A university farm's crop research group needs an electric field robot that straddles a vegetable bed, pulls a weeding harrow and watches the crop from above. Tractors pack the soil and cannot repeat a path closely enough for trials. The group will change tools itself, so ordinary small-tractor implements must fit. The beds are ridged and uneven, and headlands are short: the robot must turn on the spot and move sideways to the next bed. People walk beside it, so a stop must be in reach at each corner and by radio. It must be recoverable from the field with flat batteries.

It is a premium research machine; reliability and easy repair come before price. The maker is a small steel fabrication and machine shop. With so few machines, no part can pay for its own mould or die.

| Subject | Target or limit |
|---|---|
| Quantity | 2 a year |
| Tool coupling | ISO 730 category 1: lower pins 22 mm, top pin 19 mm, 683 mm between lower balls, mast height 460 mm |
| Lower hitch points | down to 200 mm above soil, at least 610 mm lift |
| Payload | 150 kg including harrow, its centre up to 750 mm behind the lower pins |
| Harrow | at least 1.4 m wide, 50 mm deep |
| Uneven ground | all wheels carry with two diagonally opposite wheels raised 250 mm |
| Clear height over bed, tool raised | at least 400 mm |
| Crop camera | at least 1.8 m above soil |
| Speed | at least 4 km/h |
| Slope, tool raised, soft soil | 10 % |
| Supply | 48 V; 4 h at 1500 W average |
| Size with harrow | at most 3.5 m wide, 5 m long, 3 m high |
| Mass with harrow | at most 800 kg |
| Protection | IP54, outdoors |

**Design reasoning**

## What the tool does to the wheels

I size everything for the 800 kg limit. I place the tool's centre 1.64 m behind the middle of the machine, slightly past the brief's limit and beyond the rear wheels at 1.15 m. With the other 650 kg centred, the rear axle carries 325 + 150 × (1.64 + 1.15) / 2.3 = 507 kg, or 2.5 kN a wheel. I also let a tyre push sideways with half its load, 1.25 kN.

On soft soil I take rolling resistance as 15 % of weight. With the slope, the pull is 0.25 × 800 × 9.81 = 1960 N.

## Keeping four wheels down on ridges

A rigid frame would hang a wheel in the air on twisted ground. Springs would need long travel, and tool depth would change with their load. I choose two side units, each with two wheels, that rock on pins under a portal. Raising diagonal wheels by 250 mm tilts the units by asin(250/2300) = 6.2° in opposite directions. The rockers allow 8° one way and 7.7° the other before rubber buffers and steel bars stop them.

A centre-pivoted front beam makes one unit rise as the other falls, so the portal keeps their mean pitch. One linkage is enough for this motion. I add a rear bar at the top as a second path. The tool tips the portal with 1472 N × 1.64 m = 2.4 kN m. The leaning front links act only 0.63 m from the rocker axis, so together they carry 3.8 kN, of which 3.1 kN is vertical. If that path failed, the rear boom, 50 × 50 × 2.5, would see about 2.39 kN × 1.045 m / 6780 mm³ = 368 N/mm², just past the 355 yield of S355. It could bend for good, so it is a last reserve and not a working state. This stays open until the boom gets the mast's 5 mm wall, for 231 N/mm²; that isn't in the model yet. The price is that both linkages must keep step. The front links lean for this, and threaded rear rod ends take up build error.

## A portal above, a truss below

A low frame with a camera pole would leave the pole standing free and swaying. A 2.4 m portal holds the camera, lamps and rear bar on one braced structure. Its posts and top beam are 120 × 60 × 3 tube. A V-shaped truss below carries the hitch; its lower chord is 465 mm above the soil.

Twin 100 × 40 × 3 rails run forward from the truss mast to the front pivot. The front links pull 0.78 m ahead of the mast, so the rails see 3.1 kN × 0.78 m / 36 900 mm³ = 66 N/mm². The 50 × 50 mast is tighter: the tool's moment about it, 1472 N × 1.7 m = 2.5 kN m, would give 321 N/mm² on the 7790 mm³ of a 3 mm wall if its neighbours give no help. That is only a tenth below yield with a tool hanging from it and people beside it, so the mast has a 5 mm wall: 2.5 kN m / 10 800 mm³ = 231 N/mm², a static margin of 1.5 for under 2 kg more. Shocks still need a strain measurement on the first machine. Each lift also loads the mast's welds anew, so their fatigue life must be worked out before release.

The side beams are 120 × 80 × 3. A rear wheel gives 2.5 kN × 1.125 m / 35 700 mm³ = 79 N/mm² at the drain hole under the upright. Sideways tyre pushes also twist these beams, so end caps and a folded bulkhead under the upright hold the section square.

## Turning on the spot and going sideways

Steering only two wheels would let the machine pivot, but not move sideways. All four forks therefore steer ±90°, with the kingpin directly above the tyre's middle. At standstill a rear tyre needs about 0.7 × 2500 N × 0.25 m / √8 = 155 N m. A 48 V, 200 W gear motor through a 50:1 worm gives 110 N m rated and 220 peak, enough for short standstill turns. The worm holds its angle without power.

With flat batteries that would leave the wheels at their last angle, so each steering motor has a sealed rear shaft end with a 6 mm hexagon socket for a crank. With the worm at 48 % efficiency and the motor's 8:1 head at 90 %, the 155 N m take 155 / (50 × 0.48 × 8 × 0.9) = 0.9 N m by hand. A quarter turn of the wheel takes 0.25 × 50 × 8 = 100 turns. At the near front the crank goes in through a hole in the cover.

Taper roller bearings, 50 mm bore below and 25 mm above, carry the 42CrMo4 kingpin. A 1.25 kN side push makes 0.86 kN m at the lower bearing and about 0.76 kN m at the step to 35 mm. That is 180 N/mm² before notch effect, so the step has a 5 mm fillet and the key sits higher, where bending is less.

## Driving through soil

A chain down each fork would run in dirt and need tensioning. I put the motor in the hub. At 18 N m it cannot drive the wheel directly, so a 10:1 planetary reducer brings about 160 N m after losses. Four wheels pull 4 × 160 / 0.28 = 2290 N, against 1960 needed. At 47 rpm the 560 mm tyre runs at 5 km/h.

The fork holds both ends of the 35 mm axle, which keeps axle bending low. Oil carries motor heat to the aluminium shells. A spring-applied brake closes when power goes.

A tow rope on a guard or the front beam would bend it. Each 12 mm sole plate, welded under the side beam's end, therefore reaches inboard with a 20 mm tow eye. The two front eyes take a bridle; the rear pair serves with the harrow off. Even if one eye took twice the whole pull, its root would see 3.92 kN × 0.088 m / 5000 mm³ = 69 N/mm².

## Lifting an ordinary implement

An actuator directly on the lower links would hold the tool down rigidly. I lift from above with two chains, so the tool can float upward. The links pivot 495 mm above the soil, near the middle of their travel, and the pins move from 195 to 819 mm.

One 100 mm actuator works this through a bell crank. In its last 10 mm the tool's centre rises about 115 mm, so it must push 1472 N × 11.5 = 17 kN. It is rated at 20 kN; friction and the weight of the lift frame use part of that margin.

The harrow has 40 spring tines in five staggered rows. Tines in one row stand 210 mm apart, which lets plant remains through, while the rows together leave 42 mm.

## Power and moving cables

Two 48 V, 80 Ah packs lie on the side beams. They hold 7680 Wh, or 5.1 h at 1500 W. Each corner has its own sealed controller box, so motor leads stay short.

The 12 mm wheel lead passes through the hollow axle and up the fork. A free loop takes up the steering between two clamps. It twists about half a turn, so it is a torsion-rated robot cable. Its bending life is to be tested.

## Two machines a year

Frames are sawn S355 tube and laser-cut plate, welded and painted. Pivot and kingpin holes are bored in line after welding, because weld distortion would misalign them. Hub shells are turned from aluminium bar, as eight of each kind a year cannot pay for casting patterns. Covers are folded sheet. Motors, reducers, worm gearboxes, bearings, tyres, hitch balls and the actuator are bought.

## Building and reaching it

The hubs are closed and filled first. Gearboxes go between the corner plates, then bearings, forks and wheels. The front beam goes onto its pin, then the side units come up under the portal and take their rocker pins. Front links and rear bar follow, and the rods are set to a length that fits without strain. Lift and harrow come next, then batteries, controller boxes, cabinet, cameras, cables and the cover. A screwed door opens the near front controller box without removing the side cover, and the cabinet's parts sit on one removable panel.

## Check against the brief

**Tool.** The coupling follows category 1: pins of 22 and 19 mm, 683 mm between the balls, mast height 460 mm. Hitch height and lift are met at 195 and 624 mm, against 200 and 610. Payload is to be tested: it takes 17 of the actuator's 20 kN before friction and the lift's own weight, which must be worked out first. The outer tines stand 1.64 m apart, so the width of 1.4 m is met. At the lift's working position the tines reach just over 50 mm deep, but chains cannot push, so depth in firm soil is to be tested.

**Ground and crop.** Wheel travel of 250 mm is met, at 6.2° of 7.7°. Clear height is met at 459 mm against 400, under the link eyes. The hanging camera's lowest point is 2.04 m up, so its height of 1.8 m is met; truss and rails hide the strip directly below, and it must look past them. The group has yet to say whether that slanting view will do; if not, the camera needs a bracket clear of them.

**Driving.** Speed is met at 5 km/h against 4. The 10 % slope is met on the assumed soil, with 2290 N against 1960. Turning and sideways travel take 43° and 90°, and are met by the steering range of ±90°; steering torque with the tyres sunk in soft soil is to be tested. Repeating a path rests on the RTK receiver and steering encoders; that and soil packing are to be measured in the field.

**Energy.** Four hours is met at 1500 W, which takes 6000 of the 7680 Wh and leaves a fifth for ageing. At 4 km/h and 75 % efficiency, that power covers only about 1 kN of total resistance. Heavy soil will shorten the shift; to be tested.

**Size and mass.** Width is met at 3.07 m with wheels turned, length at 4.17 m and height at 2.65 m, against 3.5, 5 and 3 m. Mass is estimated at 634 kg against 800; to be weighed.

**Safety and recovery.** Four corner buttons and the radio stop meet the stop request. Recovery is met: outside 24 V releases each brake, a crank straightens each wheel with 0.9 N m, and the tow eyes bear twice the 1960 N pull. A lowered tool must be unpinned first, as the lift has no hand drive. Cranking with the tyres sunk in soft soil is to be tested.

**Protection and quantity.** IP54 is to be tested on the assembled machine. Two a year is met without moulds or dies. Cost is not costed.

design.py (build123d, millimetres) builds the pieces and their assembly, and ends with product, the parts list, where each made piece names the folder of its shop programs. Its other words: bodies: what moves as one, the first standing still; joins: how the copies of a body hold; joints: a tree, each at 0 in the pose drawn; stops: copies that meet at the end of a range; loops: pins that close a linkage; couples: gears, screws, belts and cables; rolls: how it runs on the floor; cables: drawn only; order: each copy with the way it comes from, and how far; show: about six seconds of the product at work; along: threaded on before the wire is fixed; digs: goes into the ground; yearly: how many are made in a year; spec: the ratings, loads, sizes and flows of such a product; drives: what moves each axis; tools: tool points with their payload; tolerances: datums, sizes and fits that matter, by piece. Part 1 of 5:

FILE: design.py
"""A four-wheel-steered electric field tool carrier with rocker suspension and a spring-tine harrow.

x runs across the machine (the near side is -x), y along it (the front is -y), z up from the soil.
"""
from collections import namedtuple
from math import acos, atan2, cos, degrees, dist, hypot, radians, sin, tan

from build123d import *


X, Y, Z = Vector(1, 0, 0), Vector(0, 1, 0), Vector(0, 0, 1)
ON = (Align.CENTER, Align.CENTER, Align.MIN)
BOTH = (-1, 1)


def polar(radius, angle):
    return radius * cos(radians(angle)), radius * sin(radians(angle))


def bolt_circle(d, count, first=0):
    return [polar(d / 2, first + 360 * k / count) for k in range(count)]


def frame(origin, z=Z, x=None):
    return Plane(origin, x_dir=x, z_dir=z).location


def point(where, x=0, y=0, z=0):
    return (where * Pos(x, y, z)).position


def way(where, direction):
    return point(where, *direction) - point(where)


# ---------------------------------------------------------------- stock
# A sawn hollow section lies along z from 0 to its length; start and end are its mitres. A round tube has h = 0.
Cut = namedtuple("Cut", "w h wall length start end", defaults=(0, 0))
# A turned piece: steps (diameter, from, to) along z, outside and inside.
Turned = namedtuple("Turned", "outside inside chamfer", defaults=((), 0.5))
WALL, LIGHT_WALL = 3, 2.5
DEEP, SLIM, BROAD = 120, 60, 80  # sides of the main tubes
STRUT = 50  # side of braces and diagonals
PLATE, THIN_PLATE, PANEL_T = 8, 3, 5
SHAFT_PRESS, SEAT_PRESS, BUSH_PRESS, RING_PLAY, PILOT_PLAY, KEYED_PLAY = 0.02, 0.03, 0.04, 0.02, 0.05, 0.1  # fits, on the diameter
RIVET_NUT = {6: (9, 5, 13), 8: (11, 6, 17)}  # by thread: hole, plain length, length
RIVET_HOLE = RIVET_NUT[6][0]
KEY_DEPTH = 5  # of a 10x8 key in its shaft
CLEAR = {3: 3.4, 4: 4.5, 5: 5.5, 6: 6.6, 8: 9, 10: 11, 12: 13.5}  # clearance holes by thread


def pivot_bolt(d, grip, corners, thread, stud):
    """Turned from hexagon bar. The nut draws the lugs in by 0.2, which keeps the bolt from turning, and then seats on the shank."""
    shank = grip - 0.2
    return Turned([(corners, -10, 0), (d - 0.04, 0, shank), (thread, shank, grip + stud)])


# ---------------------------------------------------------------- main axes
TRACK, WHEELBASE, TYRE_D, TYRE_W = 2500, 2300, 560, 250
SIDE_X, KINGPIN_Y, AXLE_Z = TRACK / 2, WHEELBASE / 2, TYRE_D / 2
SIDE_Z = 772  # middle of the side beams
ROCKER_Z, ROCK_BACK, ROCK_FORWARD = 1155, 8, 7.7  # both linkages give one side 7.7 degrees for the other's 8
STEER_RANGE, STEER_STOP = 90, 95
BEAM_Y, BEAM_Z = -1120, 940  # middle of the front beam
BAR_Y, BAR_Z = 1125, 2340  # middle of the rear bar

# ---------------------------------------------------------------- gantry
GANTRY_TOP, POST_FOOT = 2400, 1260
TOP_Z = GANTRY_TOP - DEEP / 2
TOP_BEAM = Cut(DEEP, SLIM, WALL, TRACK, -45, 45)
POST = Cut(DEEP, SLIM, WALL, TOP_Z - POST_FOOT, 0, 45)
ARM = Cut(DEEP, SLIM, LIGHT_WALL, 1185)
ARM_X, ARM_TOP = SIDE_X - SLIM / 2, POST_FOOT + DEEP
BRACE_RUN = 870
BRACE = Cut(STRUT, STRUT, 2, hypot(BRACE_RUN, BRACE_RUN), -45, 45)
FOOT_W, FOOT_L, FOOT_T = 200, 140, 10
FOOT_Z = POST_FOOT - FOOT_T
CLEVIS_GAP, CHEEK_W, CHEEK_TIP = 180, FOOT_L, 55
PIVOT_D = 30
CLEVIS_HALF = CLEVIS_GAP / 2 + PLATE
ROCKER_PIN, ROCKER_PIN_FLATS = pivot_bolt(PIVOT_D, 2 * CLEVIS_HALF, 47, 24, 36), 41
BOOM_PAD_H, BOOM_PAD_W, BOOM_PAD_T = 100, 80, 10  # carries the boom's bending out to the corners of the top beam
BOOM_ROOT = SLIM / 2 + BOOM_PAD_T
BOOM = Cut(STRUT, STRUT, LIGHT_WALL, 1022)
DOME_STUB = Cut(DEEP, BROAD, WALL, 115)
DOME_Y, DOME_D, DOME_SCREWS, DOME_LEAD = -130, 160, bolt_circle(124, 3, -90), (-45, -45)
BEACON_X, BEACON_SCREW, LAMP_X, LAMP_SCREW, LAMP_LEAD = 1235, 46, 930, 20, 110
LEAD_HOLE, WAY_HOLE, LOOM_HOLE = 12, 25, 40  # cable ways
DRAW_HOLE, DRAW_X = 50, (-1170, 100, 1170)  # in the top beam's back, to guide the cables round its corners and into boom and stub
POWER_WIRES, POWER_SPOTS = (14, 14, 12, 12), bolt_circle(22, 4, 225)  # the cables between cabinet and far post, and where they pass its seals
SIGNAL_WIRES, SIGNAL_SPOTS = (7, 7, 5, 5, 5, 5, 6, 6, 6), bolt_circle(26, 9, -110)
STUD_X, STUD_RISE = 1000, 25
CABLE_BUSH = Turned([(33, -3, 0), (WAY_HOLE - 0.2, 0, 8)], [(20, -3, 8)], 1)  # steel, as boom and stub are welded over it
LOOM_X, POWER_WAY_Z, SIGNAL_WAY_Z, TRUNK_WAY_Z = 30, 1320, 1385, 2290  # in the posts
POST_SCREW_X, POST_SCREW_Z = 40, (1460, 1800)
TRUNK_SIDE, TRUNK_Z = 40, (1370, 2385)

# ---------------------------------------------------------------- truss and spine
TRUSS_Y, CHORD_Z, CHORD_END, FOOT_CHORD_Z = -65, 1305, 410, 495
TOP_CHORD = Cut(SLIM, STRUT, LIGHT_WALL, SIDE_X - SLIM - PLATE - CHORD_END)
FOOT_CHORD = Cut(SLIM, STRUT, WALL, 630)
PAD_BOLTS = [(-46, k * 22) for k in BOTH]  # they hold the truss to the arms for welding
CHORD_UNDER, FOOT_CHORD_TOP = CHORD_Z - SLIM / 2, FOOT_CHORD_Z + SLIM / 2
OUTER_TOP_X, INNER_TOP_X = 1000, 460
OUTER_DIAGONAL = Cut(STRUT, STRUT, LIGHT_WALL, (CHORD_UNDER - FOOT_CHORD_TOP) / sin(radians(45)), 45, 45)
INNER_DIAGONAL = Cut(STRUT, STRUT, LIGHT_WALL, (INNER_TOP_X - STRUT / 2) / sin(radians(45)), 45, -45)
MAST = Cut(STRUT, STRUT, 5, 740)  # it carries the tool's whole moment
MAST_FRONT, MAST_BACK = TRUSS_Y - STRUT / 2, TRUSS_Y + STRUT / 2
SPINE_Z, SPINE_X, SPINE_END = 980, 60, -1030  # twin rails
SPINE_RAIL = Cut(100, 40, WALL, MAST_FRONT - PLATE - SPINE_END)
SPINE_TOP, SPINE_UNDER = SPINE_Z + SPINE_RAIL.w / 2, SPINE_Z - SPINE_RAIL.w / 2
SPINE_PLATE_W, SPINE_PLATE_H, PIVOT_PLATE = 176, 116, 8
KEEL_ANGLE = 32
KEEL_RISE = SPINE_UNDER - PLATE - FOOT_CHORD_Z
KEEL = Cut(40, STRUT, LIGHT_WALL, KEEL_RISE / sin(radians(KEEL_ANGLE)), KEEL_ANGLE, KEEL_ANGLE - 90)
KEEL_Y = MAST_FRONT - KEEL_RISE / tan(radians(KEEL_ANGLE))
OUTRIGGER_REACH, OUTRIGGER_Z, OUTRIGGER_ANGLE = 205, 1160, 19
OUTRIGGER = Cut(30, 30, 2, OUTRIGGER_REACH / cos(radians(OUTRIGGER_ANGLE)), -OUTRIGGER_ANGLE, -OUTRIGGER_ANGLE)
OUTRIGGER_GAP = 36

# ---------------------------------------------------------------- front beam, rear bar and their links
FRONT_BEAM = Cut(DEEP, SLIM, LIGHT_WALL, 2288)
REAR_BAR = Cut(SLIM, 40, LIGHT_WALL, 2300)
Unit = namedtuple("Unit", "bore length width flange body height screws")
REAR_UNIT = Unit(20, 90, 55, 11, 20, 23, bolt_circle(71, 2))  # two-bolt flange bearing KFL004
BUSH_D, BUSH_L, BUSH_FLANGE = 36, 26, 4  # flanged bush ISO 4379
HOUSING_HOLE, HOUSING_FLANGE, HOUSING_L, HOUSING_SCREWS = 44, 8, 26, bolt_circle(64, 4, 45)
BEAM_HOUSING = Turned([(HOUSING_HOLE - 0.1, -WALL, 0), (80, 0, HOUSING_FLANGE), (50, HOUSING_FLANGE, HOUSING_L)], [(BUSH_D, -WALL, HOUSING_L)])
BEAM_HALF = SLIM / 2 + HOUSING_L + BUSH_FLANGE + 0.6  # with end play
FRONT_PIN_SEAT = SPINE_END - PIVOT_PLATE - BEAM_Y - BEAM_HALF
FRONT_PIN_END = FRONT_PIN_SEAT + 2 * BEAM_HALF
PIN_WEB = 90  # behind the pivot plate
FRONT_PIN = Turned([(PIVOT_D, -PIN_WEB - 18, 0), (44, 0, FRONT_PIN_SEAT), (PIVOT_D - 0.04, FRONT_PIN_SEAT, FRONT_PIN_END), (24, FRONT_PIN_END, FRONT_PIN_END + 55)], (), 1)
BOOM_END = BOOM_ROOT + BOOM.length
REAR_PIN_SEAT = BAR_Y - REAR_BAR.h / 2 - REAR_UNIT.height - BOOM_END - PLATE
REAR_PIN_END = REAR_PIN_SEAT + REAR_BAR.h + 2 * REAR_UNIT.height
REAR_PIN = Turned([(20, -20, 0), (30, 0, REAR_PIN_SEAT), (REAR_UNIT.bore - 0.02, REAR_PIN_SEAT, REAR_PIN_END - 1), (16, REAR_PIN_END - 1, REAR_PIN_END + 27)], (), 1)
BAR_SPACER = Turned([(24, 0, REAR_BAR.h + 6)], [(REAR_UNIT.bore + 0.2, 0, REAR_BAR.h + 6)])  # between the inner rings
BALL_D, BALL_W, BALL_BORE, RACE_D, RACE_W = 28.6, 21, 16, 38, 15  # spherical bearing and rod end, size 16
LINK_TOP, LINK_FOOT = (1206, -880, 990), (1176, -1030, SIDE_Z)  # leaning so, the links keep step with the rear rods to 0.1 mm
LINK_L, LINK_W, END_PLATE_T = dist(LINK_TOP, LINK_FOOT), 60, 10
BOSS_D, BOSS_NOSE = 30, 22
BALL_BOSS = Turned([(BOSS_D, -52, -6), (BOSS_NOSE, -6, 0)], [(BALL_BORE, -52, 0)])
LINK_BOSS = Turned([(BOSS_D, -103, -6), (BOSS_NOSE, -6, 0)])
ROD_TOP, ROD_FOOT = (1095, 1085, BAR_Z), (SIDE_X, 1015, 1212)
ROD_END_L, ROD_END_SHOWS, PLUG_HEAD = 66, 50, 10
DROP_ROD = Cut(30, 0, 2, dist(ROD_TOP, ROD_FOOT) - 2 * (ROD_END_SHOWS + PLUG_HEAD))
ROD_PLUG = Turned([(DROP_ROD.w - 2 * DROP_ROD.wall - 0.2, -20, 0), (DROP_ROD.w, 0, PLUG_HEAD)], [(BALL_BORE, -20, PLUG_HEAD)])
BALL_SLEEVE = Turned([(BOSS_NOSE, 0, 20)], [(BALL_BORE + 0.2, 0, 20)])

# ---------------------------------------------------------------- side units
SIDE_BEAM = Cut(DEEP, BROAD, WALL, 2140)
SIDE_TOP, SIDE_UNDER = SIDE_Z + DEEP / 2, SIDE_Z - DEEP / 2
# A cap in each end and a bulkhead under the upright keep the beam's section square when the tyres push sideways
HOLLOW_PLAY = 0.5
SIDE_HOLLOW = [side - 2 * WALL - HOLLOW_PLAY for side in (DEEP, BROAD)]
SIDE_CAP_T, SIDE_CAP_SUNK, SIDE_DRAIN, SIDE_DRAIN_Y = 1.5, 3, 10, 25
BULKHEAD_T, BULKHEAD_FLANGE, BULKHEAD_RELIEF = 2, 20, 10
PLUG_WELD, PLUG_WELD_X, PLUG_WELD_Z = 10, (-16, 16), (-36, 0, 36)  # holes in the beam over the bulkhead's flanges
# The upright's head swings between two bars in the clevis. Its buffers stand 3 proud, then steel meets steel
BUFFER_D, BUFFER_H, BUFFER_STUD, BUFFER_FACE, BUFFER_TOP = 15, 10, 8, 46, FOOT_Z - ROCKER_Z - 8
BUFFER_SEAT, BUFFER_TAP, BUFFER_DRILL = BUFFER_FACE - BUFFER_H, 9, 13
STOP_BAR_H, STOP_BAR_T = 30, 12
STOP_FACES = {k: BUFFER_FACE * cos(radians(angle)) + BUFFER_TOP * sin(radians(angle)) for k, angle in ((-1, ROCK_BACK), (1, ROCK_FORWARD))}
ROCKER_UPRIGHT = Cut(BROAD, BROAD, 4, ROCKER_Z + BUFFER_TOP - BUFFER_D - SIDE_TOP)
BOSS_HALF = CLEVIS_GAP / 2 - BUSH_FLANGE - 0.5
ROCKER_BOSS = Turned([(50, -BOSS_HALF, BOSS_HALF)], [(BUSH_D, -BOSS_HALF, BOSS_HALF)], 1)
SOLE_T, DECK_T = 12, 10
DECK_Z = SIDE_TOP + DECK_T
ROD_UPRIGHT = Cut(SLIM, SLIM, LIGHT_WALL, 398)
PLATE_LAP = 195  # from the kingpin back along the side beam
GUARD, GUARD_Y, GUARD_OUT, GUARD_Z = 25, 1295, 1455, 705
GUARD_POST, GUARD_BAR = Cut(GUARD, GUARD, 2, 300), Cut(GUARD, GUARD, 2, 278)
GUARD_X = GUARD_OUT - GUARD - GUARD_BAR.length / 2
STOP_BOX_X, STOP_BOX_SCREW, STOP_SCREW_Z, STOP_BOX, STOP_LID = 1185, 18, 62, (90, 80, 78), 42
BOX_Y, BOX_Z, BOX_L, BOX_H, BOX_BASE, BOX_LID = 815, 865, 430, 260, 92, 50
BOX_EAR, BOX_SCREWS, BOX_WALL, BOX_FLOOR, BOX_RIM = 230, (-15, 95), 3, 7, 6
BOX_BAR_W, BOX_BAR_T, BOX_BAR_Z = 30, 6, (720, 990)
BOX_BOLTS = [(k * BOX_EAR, y) for k in BOTH for y in BOX_SCREWS]
BOX_X = SIDE_X + BROAD / 2 + BOX_BAR_T + PANEL_T
BOX_GLANDS, GLAND_RISE = (-161, -115, -69, -23, 46, 115), 40
HEAT_WINDOW, HEAT_SCREWS = ((-186, 186), (-90, 108)), [(k * 199, y) for k in BOTH for y in (-70, 60)]  # cut in the box's back, which the heat plate closes
BATTERY_Y, BATTERY_X, BATTERY, BATTERY_FOOT = -315, 1285, (310, 450, 170), 238
BATTERY_SCREWS = [(a * 20, b * BATTERY_FOOT) for a in BOTH for b in BOTH]
POLE_X, POLE_Z, CHARGE_Z, SOCKET_D, SOCKET_L, PLUG_L = (115, -115), 120, 45, 30, 16, 50  # sockets in the pack's rear face
TRAY_IN, TRAY_L, TRAY_DROP, TRAY_SKIRT = 1125, 504, 130, 300

# ---------------------------------------------------------------- steering
CROWN_TOP, CROWN_PITCH, LEG_W, LEG_T, FORK_GAP, LEG_FOOT = 660, 40, 130, 10, 330, 240
LEAD_D, CLAMP_SCREW, CLAMP_W, LEG_CLAMP_Z = 12, 17, 14, 520  # the wheel lead and its saddle clamps
LEAD_RISE = LEAD_D / 2 + 3  # their rubber keeps it clear of the plates' edges
SOLE_CLAMP, CROWN_CLAMP = (170, 115), (110, 45)  # from the kingpin, outboard and toward the machine's end
TOW_EYE, TOW_HOLE, TOW_RIM = (-160, 47), 20, 25  # likewise; far enough inboard for a rope to pass guard and cover
LOOP_BEND, LOOP_CORNERS = 54, [(145, 295, 665), (70, 275, 620), (65, 195, 625)]  # the lead's steering loop, as it hangs between those two
CLAMP_SCREWS = [(k * CLAMP_SCREW, 0) for k in BOTH]
LOWER_BEARING, UPPER_BEARING = (50, 80, 20), (25, 47, 15)  # taper rollers 32010 and 32005
LOWER_BEARING_Z, UPPER_BEARING_Z = 676, DECK_Z + 12
GEARBOX_H, GEARBOX_L, WORM_X, WORM_BORE, GEARBOX_Z, REGISTER = 106, 144, 63, 35, SIDE_UNDER + 53, 3
REGISTER_DEPTH = REGISTER + 0.5
KINGPIN_STEP, KINGPIN_FILLET, KINGPIN_COLLAR, KINGPIN_TOP = 706, 5, 60, UPPER_BEARING_Z + 47
KINGPIN = Turned([(50, CROWN_TOP - CROWN_PITCH - 2 * PLATE, CROWN_TOP), (KINGPIN_COLLAR, CROWN_TOP, LOWER_BEARING_Z), (LOWER_BEARING[0] - RING_PLAY, LOWER_BEARING_Z, KINGPIN_STEP),
                  (WORM_BORE - KEYED_PLAY, KINGPIN_STEP, UPPER_BEARING_Z - 6), (UPPER_BEARING[0] - RING_PLAY, UPPER_BEARING_Z - 6, UPPER_BEARING_Z + 12), (24, UPPER_BEARING_Z + 12, KINGPIN_TOP)])
KINGPIN_KEY, KINGPIN_KEY_Z = (10, 8, 50), GEARBOX_Z + 20  # DIN 6885 A, high up where the bending is least
MAGNET_H, MAGNET_TAP, MAGNET_DRILL = 6, 12, 17  # the magnet sits in the head of an austenitic M8 screw, clear of the steel
SOLE_Z, SOLE_BORE, DECK_BORE = SIDE_UNDER - SOLE_T, 90, 60  # the lower housing's spigot centres both sole plate and gearbox
LOWER_FOOT, LOWER_SEAT, LOWER_TOP = LOWER_BEARING_Z - 10, LOWER_BEARING_Z + LOWER_BEARING[2], SIDE_UNDER + REGISTER
LOWER_HOUSING = Turned([(94, LOWER_FOOT, SOLE_Z - 12), (134, SOLE_Z - 12, SOLE_Z), (SOLE_BORE - PILOT_PLAY, SOLE_Z, LOWER_TOP)],
                       [(LOWER_BEARING[1] - SEAT_PRESS, LOWER_FOOT, LOWER_SEAT), (73, LOWER_SEAT, LOWER_TOP)])
UPPER_TOP, UPPER_SEAL = UPPER_BEARING_Z + 16, (WORM_BORE, 47, 7)
UPPER_HOUSING = Turned([(DECK_BORE - PILOT_PLAY, SIDE_TOP + 1, DECK_Z), (104, DECK_Z, DECK_Z + 10), (59.9, DECK_Z + 10, UPPER_TOP)],
                       [(UPPER_SEAL[1], SIDE_TOP + 1, DECK_Z), (42, DECK_Z, UPPER_BEARING_Z), (UPPER_BEARING[1] - SEAT_PRESS, UPPER_BEARING_Z, UPPER_TOP)])
CAP_FOOT, CAP_ROOF = DECK_Z + 10, KINGPIN_TOP + MAGNET_H + 4
CAP_TOP = CAP_ROOF + 10
ENCODER_CAP = Turned([(104, CAP_FOOT, CAP_FOOT + 6), (68, CAP_FOOT + 6, CAP_TOP)], [(60, CAP_FOOT, CAP_ROOF), (20, CAP_ROOF, CAP_TOP)])
GEARBOX_GASKET = (DECK_BORE + 2, SOLE_BORE, 25)  # closed-cell, squeezed between the gearbox's upper register and the deck plate
LOWER_SCREWS, UPPER_SCREWS = bolt_circle(115, 4, 45), bolt_circle(86, 4, 45)
PEG_D, PEG_L, PEG_R = 16, 26, 85
PEG_ANGLE = STEER_STOP + 2 * (90 - degrees(acos(PEG_D / 2 / PEG_R)))
MOTOR_FACE, MOTOR_FLANGE, MOTOR_PILOT, MOTOR_D, MOTOR_L, MOTOR_SHAFT, MOTOR_SCREWS = 95, 104, 60, 108, 230, 14, bolt_circle(125, 4, 45)
CRANK_HEX = 6  # socket in the motor's rear shaft end, to steer by hand

# ---------------------------------------------------------------- wheel hub, along the axle and outward
# The inner axle nut draws leg, spacer, gear bearing, carrier, rotor bearing, brake and stator against the collar.
# The gear bearing, between shoulder and circlip, locates the hub; the motor bearing slides on the axle.
# 0.4 l of oil wets gears and brake, and carries the stator's heat to the shells and the rim.
AXLE_D, AXLE_NECK, AXLE_FLATS, AXLE_END, AXLE_BORE = 35, 34, 26, 213, 14
GEAR_BEARING, MOTOR_BEARING, ROTOR_BEARING = (35, 62, 14), (40, 68, 15), (35, 55, 14)  # 6007, 6008 and 3907; their outer rings turn and are pressed, the inner ones slide
GEAR_SEAL, MOTOR_SEAL = (45, 55, 7), (40, 62, 7)
HUB_ROOM, HUB_FACE, HUB_SEAT, HUB_NOSE, NOSE_D = 92, 98, 112, 122, 84
COLLAR_Z, COLLAR_END, STATOR_L, STATOR_D = 62, HUB_SEAT - MOTOR_BEARING[2] - 1.5, 40, 120
STATOR_Z, BRAKE_Z, ROTOR_BEARING_Z = COLLAR_Z - STATOR_L, -4, -34
CLIP_Z, ROTOR_BEARING_END = GEAR_BEARING[2] - HUB_SEAT, ROTOR_BEARING_Z + ROTOR_BEARING[2]
CLIP_GROOVE, SPACER_GROOVE = (65, CLIP_Z, CLIP_Z + 2.15), (38.2, 6, 8.7)  # for DIN 472 62x2, and for a 35x2 O-ring
TORQUE_T, TORQUE_SCREWS = 6, [(k * 40, 0) for k in BOTH]
NECK_Z, FLAT_Z = FORK_GAP / 2 + LEG_T + TORQUE_T - 2.5, {-1: 2 - FORK_GAP / 2, 1: FORK_GAP / 2}
AXLE = Turned([(24, -AXLE_END, -NECK_Z), (AXLE_NECK, -NECK_Z, FLAT_Z[-1]), (AXLE_D - RING_PLAY, FLAT_Z[-1], COLLAR_Z), (48, COLLAR_Z, COLLAR_END),
               (MOTOR_BEARING[0] - RING_PLAY, COLLAR_END, FLAT_Z[1]), (AXLE_NECK, FLAT_Z[1], NECK_Z), (24, NECK_Z, AXLE_END)])
SPACER_L = FORK_GAP / 2 - HUB_SEAT
AXLE_SPACER = Turned([(GEAR_SEAL[0], 0, SPACER_L)], [(AXLE_D + PILOT_PLAY, 0, SPACER_L)])
HUB_KEY, STATOR_KEY_Z, CARRIER_KEY_Z = (10, 8, 56), 26, -66  # DIN 6885 A; the carrier has two
LEAD_SLOT, LEAD_SLOT_Z, AXLE_BORE_Z = (14, 36), 77, 60
BRAKE_WAY, BRAKE_WAY_Z, BRAKE_WAY_FLOOR = (6, 62), 39, 12  # a groove under the stator for the brake's lead
SUN_BORE, ROTOR_SEAT = 64, ROTOR_BEARING[1] - SEAT_PRESS / 2  # a thin ring takes half the press
BELL_FLOOR, SUN_FLANGE, ROTOR_SCREWS = (-21, -15), 6, bolt_circle(84, 4, 45)
BRAKE_PIN, BRAKE_PINS = (6, 16), bolt_circle(108, 4)  # the brake's disc floats on them
BELL = Turned([(SUN_BORE - PILOT_PLAY, ROTOR_BEARING_Z, BELL_FLOOR[0]), (141, BELL_FLOOR[0], COLLAR_Z)],
              [(ROTOR_SEAT, ROTOR_BEARING_Z, ROTOR_BEARING_END), (50, ROTOR_BEARING_END, BELL_FLOOR[1]), (132, BELL_FLOOR[1], STATOR_Z), (134, STATOR_Z, COLLAR_Z)])
RING_D, RING_FLANGE, RING_END, PLANET_Z, RING_SCREWS = 146, -84, -55, -81, bolt_circle(126, 8)
HUB_D, HUB_FLANGE_D, SPIGOT_D = 158, 198, 154
GEAR_FLANGE, MOTOR_SIDE_FLANGE = 8, 14
GEAR_SHELL = Turned([(NOSE_D, -HUB_NOSE, -HUB_FACE), (HUB_D, -HUB_FACE, -GEAR_FLANGE), (HUB_FLANGE_D, -GEAR_FLANGE, 0), (SPIGOT_D - PILOT_PLAY, 0, 5)],
                    [(GEAR_SEAL[1], -HUB_NOSE, -HUB_SEAT), (GEAR_BEARING[1] - SEAT_PRESS, -HUB_SEAT, -HUB_ROOM), (RING_D + PILOT_PLAY, -HUB_ROOM, -80), (148, -80, 5)])
MOTOR_SHELL = Turned([(HUB_FLANGE_D, 0, MOTOR_SIDE_FLANGE), (HUB_D, MOTOR_SIDE_FLANGE, HUB_FACE), (NOSE_D, HUB_FACE, HUB_NOSE)],
                     [(160, 0, 1.6), (SPIGOT_D, 1.6, 6), (150, 6, HUB_ROOM), (MOTOR_BEARING[1] - SEAT_PRESS, HUB_ROOM, HUB_SEAT), (MOTOR_SEAL[1], HUB_SEAT, HUB_NOSE)])
WHEEL_BOLTS, SHELL_SCREWS, OIL_PLUG = bolt_circle(180, 6), bolt_circle(180, 3, 30), (60, 0)
RIM_D, RIM_W, RIM_LIP, RIM_DISC = 254, 200, 282, 4  # rim 10 x 8
LUG_H, LUG_COUNT = 14, 22

# ---------------------------------------------------------------- lift; points are (y, z)
PIN_D, PIN_HOLE, PIN_FLATS, PIN_PLAY, CHAIN_PIN_D, SHACKLE_W = 20, 20.3, 30, 0.5, 12, 30
# The hitch is ISO 730 category 1: pins 22 and 19, 683 between the lower balls, mast height 460, lift from 200 to 820 above the soil
Ball = namedtuple("Ball", "d width bore eye_d eye_w")
HITCH_BALL, TOP_BALL = Ball(44, 35, 22.4, 72, 18), Ball(38, 44, 19.3, 58, 20)
HITCH_PIN_D, TOP_PIN_D, HITCH_X, MAST_HEIGHT = 22, 19, (683 + HITCH_BALL.width) / 2, 460
LIFT_PIVOT, LIFT_ANGLE, LIFT_REACH, LIFT_SPLAY = (-550, 1130), 25, 730, 13
JACK_PIVOT, JACK_TIP, JACK_HORN, JACK_T = (-410, 1070), (-195, 1245), (-372, 875), 20
JACK_EYES = [(y - JACK_PIVOT[0], z - JACK_PIVOT[1]) for y, z in (JACK_TIP, JACK_HORN)]
ACTUATOR_PIVOT, ACTUATOR_TUBE, ACTUATOR_ROD = (-800, 1095), 330, 35
STROKE_DOWN, STROKE_UP, STROKE_WORK = 67, 33, 53  # at work the bed lies level with its tines 50 deep, and can sink 150 more
ACTUATOR_L = dist(ACTUATOR_PIVOT, JACK_HORN)
LIFT_GAP, EYE_GAP, LINK_GAP, LINK_T, LIFT_HALF = 92, 22, HITCH_BALL.width + 1, 12, 45
CHEEK_PIN, EYE_PIN, LINK_PIN, TOP_PIN = (pivot_bolt(d, gap + 2 * PLATE, 34.5, 12, 21) for d, gap in ((PIN_D, LIFT_GAP), (PIN_D, EYE_GAP), (HITCH_PIN_D, LINK_GAP), (TOP_PIN_D, STRUT)))
LIFT_BORE, LIFT_BUSH_L = 23, 20
LIFT_BOSS = Turned([(36, -LIFT_HALF, LIFT_HALF)], [(LIFT_BORE, -LIFT_HALF, LIFT_HALF)])
LIFT_NOSE, LIFT_ROOT_X, LIFT_TIP = 40, 18, 30
LIFT_RUN = LIFT_REACH - LIFT_TIP - PANEL_T - LIFT_NOSE - PLATE
LIFT_ARM = Cut(30, SLIM, WALL, LIFT_RUN / cos(radians(LIFT_SPLAY)), -LIFT_SPLAY, -LIFT_SPLAY)
LIFT_TIP_X = LIFT_ROOT_X + LIFT_RUN * tan(radians(LIFT_SPLAY))
BRIDGE, BRIDGE_W = (308, 438), (196, 256)  # along the lift frame, and its width there
LIFT = Pos(0, *LIFT_PIVOT) * Rot(LIFT_ANGLE, 0, 0)
JACK_SLOT = point(LIFT.inverse(), 0, *JACK_TIP)
SLOT_ENDS, SLOT_T, BRIDGE_T = (341, 406), 12, 10
LOWER_PIVOT, LOWER_ANGLE, LOWER_L, LOWER_W, LOWER_X, CHAIN_EYE = (10, FOOT_CHORD_Z), 7, 840, 60, 280, (450, 22)
LOWER_SPLAY, LOWER_SPAN, BALL_NECK, NECK_W = degrees(atan2(HITCH_X - LOWER_X, LOWER_L)), hypot(HITCH_X - LOWER_X, LOWER_L), 60, 44
LOWER = Pos(0, *LOWER_PIVOT) * Rot(LOWER_ANGLE, 0, 0)
LOWER_LINK = frame((LOWER_X, 0, 0), (*polar(1, -LOWER_SPLAY), 0), (*polar(1, 90 - LOWER_SPLAY), 0))  # the far one: x along it, y up
CHAIN_TOP, CHAIN_FOOT = point(LIFT, LIFT_TIP_X, LIFT_REACH), point(LOWER * LOWER_LINK, *CHAIN_EYE)
SWAY_X, SWAY_EYE, SWAY_EYE_W = 140, 700, 20  # the sway stays pivot in line with the links
SWAY = point(LOWER_LINK, SWAY_EYE, 0, -(LINK_T + SWAY_EYE_W) / 2) - SWAY_X * X
TOP_LINK_PIVOT, TOP_LUG_REACH, TOP_SHIM = (10, 655), 85, (20, 28, 2)
LUG_REACH = LOWER_PIVOT[0] - MAST_BACK

# ---------------------------------------------------------------- harrow, about the hitch pins: y to the rear, z square to its bed
HARROW_TILT = 15
HITCH = point(LOWER, 0, LOWER_L)
HARROW = Pos(HITCH) * Rot(HARROW_TILT, 0, 0)
HEAD_Y, BED_Z, RAIL_X = 40, 208, 870
HEAD_BEAM, HEAD_MAST = Cut(SLIM, SLIM, LIGHT_WALL, 1840), Cut(STRUT, STRUT, LIGHT_WALL, 520)
HEAD_TOP = BED_Z + SLIM / 2 + HEAD_MAST.length
TOP_HITCH = (HEAD_Y - 65, MAST_HEIGHT)
TOP_LINK_L = (point(HARROW, 0, *TOP_HITCH) - Vector(0, *TOP_LINK_PIVOT)).length
RAIL_START, RAIL_BOLTS = 76, (98, 178)  # the second bolt keeps the bed from swinging up
HARROW_RAIL, TINE_BAR = Cut(40, 40, LIGHT_WALL, 1390), Cut(30, 30, WALL, 1800)
RAIL_GAP = HARROW_RAIL.h + 0.8  # room for zinc and paint; the bolts spring the lugs onto the rail
RAIL_LUG_T, RAIL_LUG_W, RAIL_LUG_TAPER, JAW_W, JAW_L, JAW_PLAY = 6, 34, 40, 8, 50, 0.5  # the rail lugs' jaws lap the head beam's top and underside
ROW_Y, ROW_PITCH, ROW_STAGGER, TINE_PITCH, TINES_A_ROW = 145, 320, (0, 3, 1, 4, 2), 210, 8
TINE_X = -(TINES_A_ROW - 0.2) * TINE_PITCH / 2
TINE_D, TINE_EYE, TINE_HOOK, TINE_NECK, COIL_R, COIL_PITCH, COIL_TURNS = 7, 14, 14, 63, 20, 9, 2
TINE_RAKE, TINE_LEG, TINE_KNEE, TINE_TIP = 48, 458, 47, 140
COIL_SWEEP = 360 * COIL_TURNS - TINE_RAKE  # the coil stands above neck and leg, so that the soil winds it tighter
STRAP_Y, STRAP_EYE, STRAP_W = 950, 40, 35
STRAP_HEAD = Vector(24, HEAD_Y + 10, HEAD_TOP + PLATE + STRAP_EYE)
STRAP_TAIL = Vector(RAIL_X, STRAP_Y, BED_Z + HARROW_RAIL.w / 2 + STRAP_EYE)
STRAP_L = (STRAP_TAIL - STRAP_HEAD).length

# ---------------------------------------------------------------- side cover, in the machine's own y and z
SKIN = 2
COVER_OUT, COVER_IN, COVER_FRONT, COVER_BACK, COVER_FOOT, COVER_TOP = GUARD_OUT + THIN_PLATE + SKIN, 1114, -1512, 25, 690, 1024
SLOPE_RUN, SLOPE_ANGLE = 82, 50
SLOPE_DROP = SLOPE_RUN * tan(radians(SLOPE_ANGLE))
COVER_W = COVER_OUT - COVER_IN
DOOR_Y, DOOR_Z, DOOR_L, DOOR_H = -820, 858, 636, 304
DOOR_SCREWS = [(a * 298, b * 90) for a in BOTH for b in BOTH]
STAY_Z, STAY_H = 762, 108
STAY_SCREWS, TRAY_SCREWS, GUARD_SCREW_Z = [(-1341, 783), (-1423, 783)], [(-376, 815), (-424, 721)], 722
NOSE_SCREWS = [(-140, 778), (0, 801), (140, 778)]
CRANK_HOLE, CRANK_AT = 20, (SIDE_X + WORM_X - GUARD_X, GEARBOX_Z)  # in nose and stay, in line with the steering motor
COLLAR_T, STOP_LID_T, SWITCH_H = 2, 4, 44
BUTTON_D = 22  # IEC 60947-5-1 panel hole 22.3

# ---------------------------------------------------------------- cabinet, from the foot of its back: x to the rear, y up, z outward
CABINET_W, CABINET_H, CABINET_D, CABINET_T, FLOOR_T = 650, 628, 240, 1.5, 2
CABINET = frame((SIDE_X, -SLIM / 2, POST_FOOT + 5), X, Y) * Pos(-CABINET_W / 2, 0, 0)
ARM_SCREWS = [(-220, 55), (220, 55)]
PANEL, PANEL_Y, PANEL_RISE = (570, 505), 342, 12
PANEL_SCREWS = [(a * 268, y) for a in BOTH for y in (130, 575)]
PANEL_TOP = CABINET_T + PANEL_RISE + PANEL_T
FRAME_W, GASKET_T, GASKET_GAP, DOOR_SKIRT = 28, 4, 2.8, 22
DOOR_FACE = CABINET_D + THIN_PLATE + GASKET_GAP + CABINET_T
LID_SCREWS = [(a * (CABINET_W - FRAME_W) / 2, CABINET_H / 2 + b * 240) for a in BOTH for b in (-1, 0, 1)] + [(0, FRAME_W / 2), (0, CABINET_H - FRAME_W / 2)]
POWER_GLAND, SIGNAL_GLAND, FLOOR_GLAND_Z = 25, 20, 110  # M25 and M20 x 1.5
FLOOR_GLANDS = {260: POWER_GLAND, 215: POWER_GLAND, 170: POWER_GLAND, 125: POWER_GLAND, 80: SIGNAL_GLAND, 35: SIGNAL_GLAND, -130: SIGNAL_GLAND}
VENT_X = -240  # breather and drain in the floor
ANTENNA_AT = (0, 130)
# Units on the mounting panel and in the driver boxes: middle x, y, then width, height, depth
Module = namedtuple("Module", "x y w h depth")
ISOLATOR, DISTRIBUTOR, LIFT_DRIVER = Module(195, 215, 120, 80, 70), Module(-85, 215, 100, 70, 50), Module(-215, 215, 90, 70, 36)
CONTACTORS, PRECHARGE = [Module(80, 215, 46, 70, 70), Module(10, 215, 46, 70, 70)], Module(10, 128, 70, 36, 30)
CONVERTERS = [Module(-205, 365, 120, 80, 40), Module(-72, 365, 120, 80, 40)]
SAFETY_RELAY, TERMINALS = Module(23, 365, 46, 90, 100), Module(73, 365, 30, 90, 44)
COMPUTER, RECEIVER, RADIO = Module(150, 520, 180, 110, 60), Module(-30, 520, 100, 70, 32), Module(-170, 520, 100, 70, 32)
WHEEL_DRIVER, STEER_DRIVER, BUS_BLOCK = Module(-138, 10, 84, 150, 56), Module(-46, 10, 84, 120, 48), Module(92, 0, 170, 60, 48)
MODULE_EAR, ISOLATOR_SHAFT, HANDLE_SOCKET = 8, 8, 16
BOARD_AT, BOARD, BOARD_SPACER = (190, 365), (110, 80, 1.6), 10
BOARD_SCREWS = [(a * 50, b * 35) for a in BOTH for b in BOTH]
BOARD_PLUGS, SUPPLY_PLUG, CAN_PLUG, MONITOR_PLUG = (-27, -9, 9, 27), -30, 10, -18  # along the lower, upper and left edges

# ---------------------------------------------------------------- camera masts
MAST_D, MAST_WALL, MAST_RISE, MAST_BEND, MAST_REACH = 40, 2.5, 110, 100, 65
MAST_PLATE, MAST_SCREW, REAR_MAST_Y = 6, 38, 1000
MAST_SCREWS = [(k * MAST_SCREW, 0) for k in BOTH]
HEAD_SCREWS, STEREO_SCREWS = [(-30, 0), (30, 0)], [(-22, -52), (22, -52)]


# ================================================================ features, used inside a BuildPart
def sawn(cut):
    """A length of hollow section with its two mitres."""
    spare = 2 * cut.w
    with BuildSketch(Plane.XY.offset(-spare)) as section:
        if cut.h:
            RectangleRounded(cut.w, cut.h, 2 * cut.wall)
            RectangleRounded(cut.w - 2 * cut.wall, cut.h - 2 * cut.wall, cut.wall, mode=Mode.SUBTRACT)
        else:
            Circle(cut.w / 2)
            Circle(cut.w / 2 - cut.wall, mode=Mode.SUBTRACT)
    extrude(section.sketch, cut.length + 2 * spare)
    for z, mitre, keep in ((0, cut.start, Keep.TOP), (cut.length, cut.end, Keep.BOTTOM)):
        split(bisect_by=Plane((0, 0, z), z_dir=(-sin(radians(mitre)), 0, cos(radians(mitre)))), keep=keep)


def contour(steps, chamfer, side):
    """(radius, z) along a row of steps, each standing edge chamfered. side: 1 outside, -1 in a bore."""
    points = []
    for k, (d, z0, z1) in enumerate(steps):
        for z, other, inward in ((z0, k - 1, 1), (z1, k + 1, -1)):
            stands = side * (d - steps[other][0]) / 2 if 0 <= other < len(steps) else 2 * chamfer
            size = 0 if stands <= 0.3 or not chamfer else stands if stands < 0.6 else min(chamfer, stands / 2)
            points += [(d / 2 - side * size, z), (d / 2, z + inward * size)][::inward] if size else [(d / 2, z)]
    return list(dict.fromkeys(points))


def revolved(points, mode=Mode.ADD):
    """A half section of (radius, z) turned about z."""
    with BuildSketch(Plane.XZ) as half:
        with BuildLine():
            Polyline(points, close=True)
        make_face()
    revolve(half.sketch, Axis.Z, mode=mode)


def turned(piece):
    outside = contour(piece.outside, piece.chamfer, 1)
    inside = contour(piece.inside, piece.chamfer, -1) or [(0, outside[0][1]), (0, outside[-1][1])]
    revolved(outside + inside[::-1])


def groove(step):
    """A groove (diameter, from, to) in a bore."""
    d, z0, z1 = step
    pierce(d, [(0, 0)], z0, z1)


def drill(d, depth, along, *mouths, tip=False):
    """Holes from their mouths; tip leaves the drill's point in a blind one."""
    for mouth in mouths:
        with Locations(frame(mouth, along)):
            Cylinder(d / 2, depth, align=ON, mode=Mode.SUBTRACT)
        if tip:
            with Locations(frame(Vector(mouth) + along * depth, along)):
                Cone(d / 2, 0, d / 2 / tan(radians(59)), align=ON, mode=Mode.SUBTRACT)


def pierce(d, spots, z0=0, z1=30):
    """Holes along z at (x, y)."""
    drill(d, z1 - z0, Z, *[(x, y, z0) for x, y in spots])


def block(x, y, z, radius=0, mode=Mode.ADD):
    """A block between (from, to) on each axis, with rounded corners seen along z."""
    with BuildSketch(Plane.XY.offset(min(z))) as outline:
        with Locations((sum(x) / 2, sum(y) / 2)):
            size = abs(x[1] - x[0]), abs(y[1] - y[0])
            RectangleRounded(*size, radius) if radius else Rectangle(*size)
    extrude(outline.sketch, abs(z[1] - z[0]), mode=mode)


def about(size, middle=0):
    return middle - size / 2, middle + size / 2


def rod(d, length, start, along=Z):
    with Locations(frame(start, along)):
        Cylinder(d / 2, length, align=ON)


def outlined(corners, thickness, plane=Plane.XY, mode=Mode.ADD):
    """A plate through corners (x, y) or (x, y, radius)."""
    with BuildSketch(plane) as outline:
        with BuildLine():
            Polyline([corner[:2] for corner in corners], close=True)
        make_face()
        for x, y, radius in (corner for corner in corners if len(corner) == 3):
            fillet(outline.vertices().sort_by_distance((x, y, 0))[0], radius)
    extrude(outline.sketch, thickness, dir=plane.z_dir, mode=mode)


def folded(path, thickness, width, plane):
    """Sheet whose outer face follows path, turning left at each fold on an inner radius of one thickness."""
    normals = [Vector(a[1] - b[1], b[0] - a[0]).normalized() for a, b in zip(path, path[1:])]
    shifts = [normals[0], *((a + b) / (1 + a.dot(b)) for a, b in zip(normals, normals[1:])), normals[-1]]
    inner = [(x + thickness * shift.X, y + thickness * shift.Y) for (x, y), shift in zip(path, shifts)]
    rounded = lambda line, radius: [line[0], *((*corner, radius) for corner in line[1:-1]), line[-1]]
    outlined(rounded(path, 2 * thickness) + rounded(inner, thickness)[::-1], width, plane)


def slot(length, width, depth, plane, mode=Mode.SUBTRACT):
    with BuildSketch(plane) as outline:
        SlotOverall(length, width)
    extrude(outline.sketch, depth, mode=mode)


def key_seat(key, shaft, z, side=1):
    """A keyway on a y side of a shaft, sunk by half the key's height and a little more."""
    width, height, length = key
    slot(length, width - SHAFT_PRESS, height, Plane((0, side * (shaft / 2 - KEY_DEPTH), z), x_dir=Z, z_dir=side * Y))


def key_way(key, bore, z, side=1):
    """The keyway through a hub."""
    block(about(key[0]), (0, side * (bore / 2 + key[1] - KEY_DEPTH + 0.3)), z, mode=Mode.SUBTRACT)


def double_d(d, flats, depth):
    """A hole for a shaft with two flats."""
    with BuildSketch() as outline:
        Circle(d / 2)
        Rectangle(flats, d, mode=Mode.INTERSECT)
    extrude(outline.sketch, depth, mode=Mode.SUBTRACT)


def hexagon(flats, z0, z1, mode=Mode.ADD):
    with BuildSketch(Plane.XY.offset(z0)) as outline:
        RegularPolygon(flats / 2, 6, major_radius=False)
    extrude(outline.sketch, z1 - z0, mode=mode)


def headed(piece, flats):
    """A turned piece whose head keeps the flats of its bar."""
    turned(piece)
    hexagon(flats, piece.outside[0][1], piece.outside[-1][2], Mode.INTERSECT)


def lug(reach, width, hole, thickness=PLATE):
    """A round-nosed lug with its hole at the origin and its foot at y = -reach."""
    with BuildSketch() as outline:
        Circle(width / 2)
        Rectangle(width, reach, align=(Align.CENTER, Align.MAX))
        Circle(hole / 2, mode=Mode.SUBTRACT)
    extrude(outline.sketch, thickness)


# ================================================================ gantry
def make_top_beam():
    with BuildPart() as part:
        sawn(TOP_BEAM)
        top, under, middle = DEEP / 2, -DEEP / 2, TRACK / 2
        drill(RIVET_HOLE, 5, -X, *[(top, 0, middle + s * BEACON_X + k * BEACON_SCREW) for s in BOTH for k in BOTH])
        drill(LEAD_HOLE, 5, -X, *[(top, 0, middle + s * BEACON_X) for s in BOTH])
        drill(RIVET_HOLE, 5, -X, *[(top, 0, middle + k * MAST_SCREW) for k in BOTH])
        drill(WAY_HOLE, 5, -X, (top, 0, middle))
        drill(RIVET_HOLE, 5, X, *[(under, 0, middle + s * LAMP_X + k * LAMP_SCREW) for s in BOTH for k in BOTH])
        drill(LEAD_HOLE, 5, X, *[(under, 0, middle + s * LAMP_X - LAMP_LEAD) for s in BOTH])
        drill(WAY_HOLE, SLIM, Y, (0, -SLIM / 2, middle))
        drill(DRAW_HOLE, 5, Y, *[(0, -SLIM / 2, middle + x) for x in DRAW_X])
        drill(RIVET_NUT[8][0], 5, -X, *[(top, 0, middle + s * STUD_X) for s in BOTH])
    return part.part


def make_cable_bush():
    with BuildPart() as part:
        turned(CABLE_BUSH)
    return part.part


def make_far_post():
    with BuildPart() as part:
        sawn(POST)
        drill(RIVET_HOLE, 5, Y, *[(POST_SCREW_X, -SLIM / 2, z - POST_FOOT) for z in POST_SCREW_Z])
        drill(LOOM_HOLE, 5, Y, *[(LOOM_X, -SLIM / 2, z - POST_FOOT) for z in (POWER_WAY_Z, SIGNAL_WAY_Z)])
    return part.part


def make_near_post():
    with BuildPart() as part:
        sawn(POST)
        drill(RIVET_HOLE, 5, Y, *[(POST_SCREW_X, -SLIM / 2, z - POST_FOOT) for z in POST_SCREW_Z])
        drill(LOOM_HOLE, 5, Y, (LOOM_X, -SLIM / 2, POWER_WAY_Z - POST_FOOT))
        drill(WAY_HOLE, 5, Y, (POST_SCREW_X, -SLIM / 2, TRUNK_WAY_Z - POST_FOOT))
    return part.part


def pad_holes(side):
    """In an arm's inner face."""
    drill(RIVET_NUT[8][0], 5, -side * Y, *[(CHORD_Z + z - POST_FOOT - DEEP / 2, side * SLIM / 2, -TRUSS_Y - y - SLIM / 2) for y, z in PAD_BOLTS])


def make_arm():
    with BuildPart() as part:
        sawn(ARM)
        pad_holes(-1)
    return part.part


def make_cabinet_arm():
    with BuildPart() as part:
        sawn(ARM)
        pad_holes(1)
        rise = point(CABINET).Z - POST_FOOT - DEEP / 2
        drill(RIVET_HOLE, 5, Y, *[(rise + y, -SLIM / 2, CABINET_W / 2 - x) for x, y in ARM_SCREWS])
    return part.part


def make_brace():
    with BuildPart() as part:
        sawn(BRACE)
        drill(4.5, 5, X, (-STRUT / 2, 0, BRACE.length - 80))  # vent
    return part.part


def make_foot_plate():
    with BuildPart() as part:
        block(about(FOOT_W), about(FOOT_L), (0, FOOT_T), 3)
        pierce(10, [(0, 0)])  # drain
    return part.part


def make_clevis_cheek():
    with BuildPart() as part:
        half, top = CHEEK_W / 2, FOOT_Z - ROCKER_Z
        outlined([(-half, top), (-half, -10, 10), (-20, -CHEEK_TIP, 10), (20, -CHEEK_TIP, 10), (half, -10, 10), (half, top)], PLATE)
        pierce(PIVOT_D, [(0, 0)])
    return part.part


def make_stop_bar():
    with BuildPart() as part:
        block(about(CLEVIS_GAP), about(STOP_BAR_H), (0, STOP_BAR_T))
    return part.part


def make_rocker_pin():
    with BuildPart() as part:
        headed(ROCKER_PIN, ROCKER_PIN_FLATS)
    return part.part


def make_boom_pad():
    """Welded all round on the top beam's back, over the cable bush."""
    with BuildPart() as part:
        block(about(BOOM_PAD_H), about(BOOM_PAD_W), (0, BOOM_PAD_T), 8)
        pierce(CABLE_BUSH.outside[0][0] + 2, [(0, 0)])
    return part.part


def make_boom():
    with BuildPart() as part:
        sawn(BOOM)
        z = REAR_MAST_Y - BOOM_ROOT
        drill(RIVET_HOLE, 5, -X, *[(STRUT / 2, 0, z + k * MAST_SCREW) for k in BOTH])
        drill(WAY_HOLE, 5, -X, (STRUT / 2, 0, z))
    return part.part


def make_boom_plate():
    with BuildPart() as part:
        block(about(STRUT), about(STRUT), (0, PLATE), 2 * BOOM.wall)
        pierce(REAR_UNIT.bore + 0.3, [(0, 0)])
    return part.part


def make_rear_pin():
    with BuildPart() as part:
        turned(REAR_PIN)
    return part.part


def make_dome_stub():
    with BuildPart() as part:
        sawn(DOME_STUB)
    return part.part


def make_stub_plate():
    with BuildPart() as part:
        block(about(DEEP), about(BROAD), (0, THIN_PLATE), 2 * WALL)
        pierce(LEAD_HOLE, [(0, 0)])
    return part.part


def make_dome_plate():
    with BuildPart() as part:
        Cylinder(DOME_D / 2, THIN_PLATE, align=ON)
        pierce(CLEAR[6], DOME_SCREWS)
        pierce(LEAD_HOLE, [DOME_LEAD])
    return part.part


# ================================================================ truss and spine
def make_chord_pad():
    with BuildPart() as part:
        block((-62, 33), about(84), (0, PLATE), 4)
        pierce(CLEAR[8], PAD_BOLTS)
    return part.part

def make_top_chord():
    with BuildPart() as part:
        sawn(TOP_CHORD)
        drill(10, 5, X, *[(-SLIM / 2, 0, x - CHORD_END) for x in (INNER_TOP_X, OUTER_TOP_X)])  # vents into the diagonals
    return part.part


def make_foot_chord():
    with BuildPart() as part:
        sawn(FOOT_CHORD)
        drill(10, 5, -X, (SLIM / 2, 0, FOOT_CHORD.length / 2))  # vents into mast and keel
        drill(10, 5, -Y, (0, STRUT / 2, FOOT_CHORD.length / 2))
    return part.part


def make_chord_cap():
    with BuildPart() as part:
        block(about(SLIM), about(STRUT), (0, THIN_PLATE), 2 * WALL)
        pierce(4.5, [(-SLIM / 2 + 9, 0)])  # drain
    return part.part


def make_outer_diagonal():
    with BuildPart() as part:
        sawn(OUTER_DIAGONAL)
    return part.part


def make_inner_diagonal():
    with BuildPart() as part:
        sawn(INNER_DIAGONAL)
    return part.part


def make_mast():
    with BuildPart() as part:
        sawn(MAST)
    return part.part


def make_mast_cap():
    with BuildPart() as part:
        block(about(STRUT), about(STRUT), (0, THIN_PLATE), 2 * MAST.wall)
    return part.part


def make_outrigger():
    with BuildPart() as part:
        sawn(OUTRIGGER)
    return part.part


def make_outrigger_eye():
    """A spare hitch eye; the harrow does not use it."""
    with BuildPart() as part:
        outlined([(0, -OUTRIGGER_GAP), (50, -12, 8), (50, 12, 8), (0, OUTRIGGER_GAP)], PLATE)
        pierce(PIN_HOLE, [(26, 0)])
    return part.part


def make_spine_rail():
    with BuildPart() as part:
        sawn(SPINE_RAIL)
        drill(6.6, 5, X, (-SPINE_RAIL.w / 2, 0, 60))  # vent
    return part.part


def make_spine_plate():
    with BuildPart() as part:
        block(about(SPINE_PLATE_W), about(SPINE_PLATE_H), (0, PLATE), 5)
    return part.part


def make_pivot_plate():
    with BuildPart() as part:
        block(about(SPINE_PLATE_W), (-36, SPINE_TOP - BEAM_Z), (0, PIVOT_PLATE), 5)
        pierce(PIVOT_D + 0.3, [(0, 0)])
    return part.part


def make_pin_web():
    with BuildPart() as part:
        block(about(2 * SPINE_X - SPINE_RAIL.h), (-30, SPINE_TOP - BEAM_Z - 10), (0, PLATE))
        pierce(PIVOT_D + 0.3, [(0, 0)])
    return part.part


def make_front_pin():
    with BuildPart() as part:
        turned(FRONT_PIN)
    return part.part


def make_keel():
    with BuildPart() as part:
        sawn(KEEL)
    return part.part


def make_lift_cheek():
    with BuildPart() as part:
        (ay, az), (ly, lz), (jy, jz) = ACTUATOR_PIVOT, LIFT_PIVOT, JACK_PIVOT
        outlined([(ay + 55, SPINE_TOP), (jy + 50, SPINE_TOP), (jy + 22, jz + 26, 20), (ly + 60, jz + 14, 10), (ly + 22, lz + 26, 15), (ly - 26, lz + 26, 15),
                  (ly - 50, jz + 12, 15), (ay + 85, jz + 2, 15), (ay - 6, az + 38, 20), (ay - 40, az - 8, 20)], PLATE)
        pierce(PIN_HOLE, [ACTUATOR_PIVOT, LIFT_PIVOT, JACK_PIVOT])
    return part.part


def make_link_lug():
    with BuildPart() as part:
        lug(LUG_REACH, 48, HITCH_PIN_D + 0.3)
    return part.part


def make_top_lug():
    """It laps the side of a mast."""
    with BuildPart() as part:
        lug(TOP_LUG_REACH, 44, TOP_PIN_D + 0.3)
    return part.part


# ================================================================ front beam and rear bar
def make_front_beam():
    with BuildPart() as part:
        sawn(FRONT_BEAM)
        middle = FRONT_BEAM.length / 2
        drill(HOUSING_HOLE, SLIM, Y, (0, -SLIM / 2, middle))
        for s in BOTH:
            drill(RIVET_HOLE, 5, -s * Y, *[(x, s * SLIM / 2, middle + z) for x, z in HOUSING_SCREWS])
            drill(13, 5, -Y, (0, SLIM / 2, middle + s * (middle - 30)))
            drill(6.6, 5, -Y, *[(k * 44, SLIM / 2, middle + s * (middle - 30)) for k in BOTH])
    return part.part


def make_beam_housing():
    with BuildPart() as part:
        turned(BEAM_HOUSING)
        pierce(CLEAR[6], HOUSING_SCREWS, 0, HOUSING_FLANGE)
    return part.part


def make_bar_spacer():
    with BuildPart() as part:
        turned(BAR_SPACER)
    return part.part


def make_beam_end_plate():
    with BuildPart() as part:
        y, z = LINK_TOP[1] - BEAM_Y, LINK_TOP[2] - BEAM_Z
        outlined([(-SLIM / 2, -DEEP / 2, 2 * FRONT_BEAM.wall), (SLIM / 2, -DEEP / 2), (y + 26, z - 20, 15), (y + 26, z + 26, 15), (SLIM / 2, DEEP / 2), (-SLIM / 2, DEEP / 2, 2 * FRONT_BEAM.wall)], END_PLATE_T)
        pierce(BOSS_D + 0.3, [(y, z)])
    return part.part


def make_ball_boss():
    with BuildPart() as part:
        turned(BALL_BOSS)
    return part.part


def make_link_boss():
    with BuildPart() as part:
        turned(LINK_BOSS)
        drill(BALL_BORE, 36, -Z, (0, 0, 0))
        drill(14, 44, -Z, (0, 0, 0), tip=True)
    return part.part


def make_beam_link():
    with BuildPart() as part:
        slot(LINK_L + LINK_W, LINK_W, RACE_W, Plane.XY, Mode.ADD)
        pierce(RACE_D - SEAT_PRESS, [(k * LINK_L / 2, 0) for k in BOTH])
    return part.part


def make_rear_bar():
    with BuildPart() as part:
        sawn(REAR_BAR)
        middle, half = REAR_BAR.length / 2, REAR_BAR.h / 2
        drill(WAY_HOLE, REAR_BAR.h, Y, (0, -half, middle))
        drill(BOSS_D, REAR_BAR.h, Y, *[(0, -half, middle + s * ROD_TOP[0]) for s in BOTH])
        for s in BOTH:
            drill(RIVET_NUT[8][0], 5, -s * Y, *[(x, s * half, middle + z) for z, x in REAR_UNIT.screws])
    return part.part


def make_drop_rod():
    with BuildPart() as part:
        sawn(DROP_ROD)
    return part.part


def make_rod_plug():
    with BuildPart() as part:
        turned(ROD_PLUG)
    return part.part


def make_ball_sleeve():
    with BuildPart() as part:
        turned(BALL_SLEEVE)
    return part.part


# ================================================================ side units
def make_side_beam():
    with BuildPart() as part:
        sawn(SIDE_BEAM)
        middle = SIDE_BEAM.length / 2
        drill(BOSS_D, BROAD, Y, (0, -BROAD / 2, middle + LINK_FOOT[1]))
        drill(RIVET_HOLE, 5, -X, *[(DEEP / 2, x, middle + BATTERY_Y + y) for x, y in BATTERY_SCREWS])
        drill(SIDE_DRAIN, 5, -X, (DEEP / 2, 0, middle + SIDE_DRAIN_Y))  # drains the upright
        for k in BOTH:
            drill(PLUG_WELD, 5, -k * X, *[(k * DEEP / 2, x, middle) for x in PLUG_WELD_X])
            drill(PLUG_WELD, 5, -k * Y, *[(z, k * BROAD / 2, middle) for z in PLUG_WELD_Z])
    return part.part


def make_side_beam_cap():
    """Welded all round in the beam's mouth; water runs out by the notch in its lower edge."""
    with BuildPart() as part:
        height, width = SIDE_HOLLOW
        with BuildSketch():
            RectangleRounded(height, width, WALL)
            with Locations(Pos(-height / 2, 0) * Rot(0, 0, 180)):
                Circle(SIDE_DRAIN / 2, mode=Mode.SUBTRACT)
        extrude(amount=SIDE_CAP_T)
    return part.part


def make_side_beam_bulkhead():
    """A pan with open corners, pushed in from the beam's end and plug welded through all four walls."""
    with BuildPart() as part:
        half_h, half_w = (side / 2 for side in SIDE_HOLLOW)
        for half, across, plane in ((half_h, half_w, Plane.XZ), (half_w, half_h, Plane.YZ)):
            reach = across - BULKHEAD_RELIEF
            folded([(-half, BULKHEAD_FLANGE), (-half, 0), (half, 0), (half, BULKHEAD_FLANGE)], BULKHEAD_T, 2 * reach, plane.offset(-reach))
    return part.part


def make_rocker_upright():
    with BuildPart() as part:
        sawn(ROCKER_UPRIGHT)
        drill(ROCKER_BOSS.outside[0][0], BROAD, X, (-BROAD / 2, 0, ROCKER_Z - SIDE_TOP))
    return part.part


def make_rocker_boss():
    with BuildPart() as part:
        turned(ROCKER_BOSS)
    return part.part


def make_buffer_plate():
    with BuildPart() as part:
        block(about(BROAD), about(2 * BUFFER_FACE - 6), (0, BUFFER_D), 6)
        for k in BOTH:
            block(about(BUFFER_D + 5), (k * BUFFER_SEAT, k * BUFFER_FACE), (0, BUFFER_D), mode=Mode.SUBTRACT)
            drill(4, BUFFER_TAP, -k * Y, (0, k * BUFFER_SEAT, BUFFER_D / 2))
            drill(3.3, BUFFER_DRILL, -k * Y, (0, k * BUFFER_SEAT, BUFFER_D / 2), tip=True)
    return part.part


def make_rod_upright():
    with BuildPart() as part:
        sawn(ROD_UPRIGHT)
        drill(BOSS_NOSE + 0.2, SLIM, Y, (0, -SLIM / 2, ROD_FOOT[2] - DECK_Z))
        drill(6.6, 5, -Y, (0, SLIM / 2, 12))  # drain
    return part.part
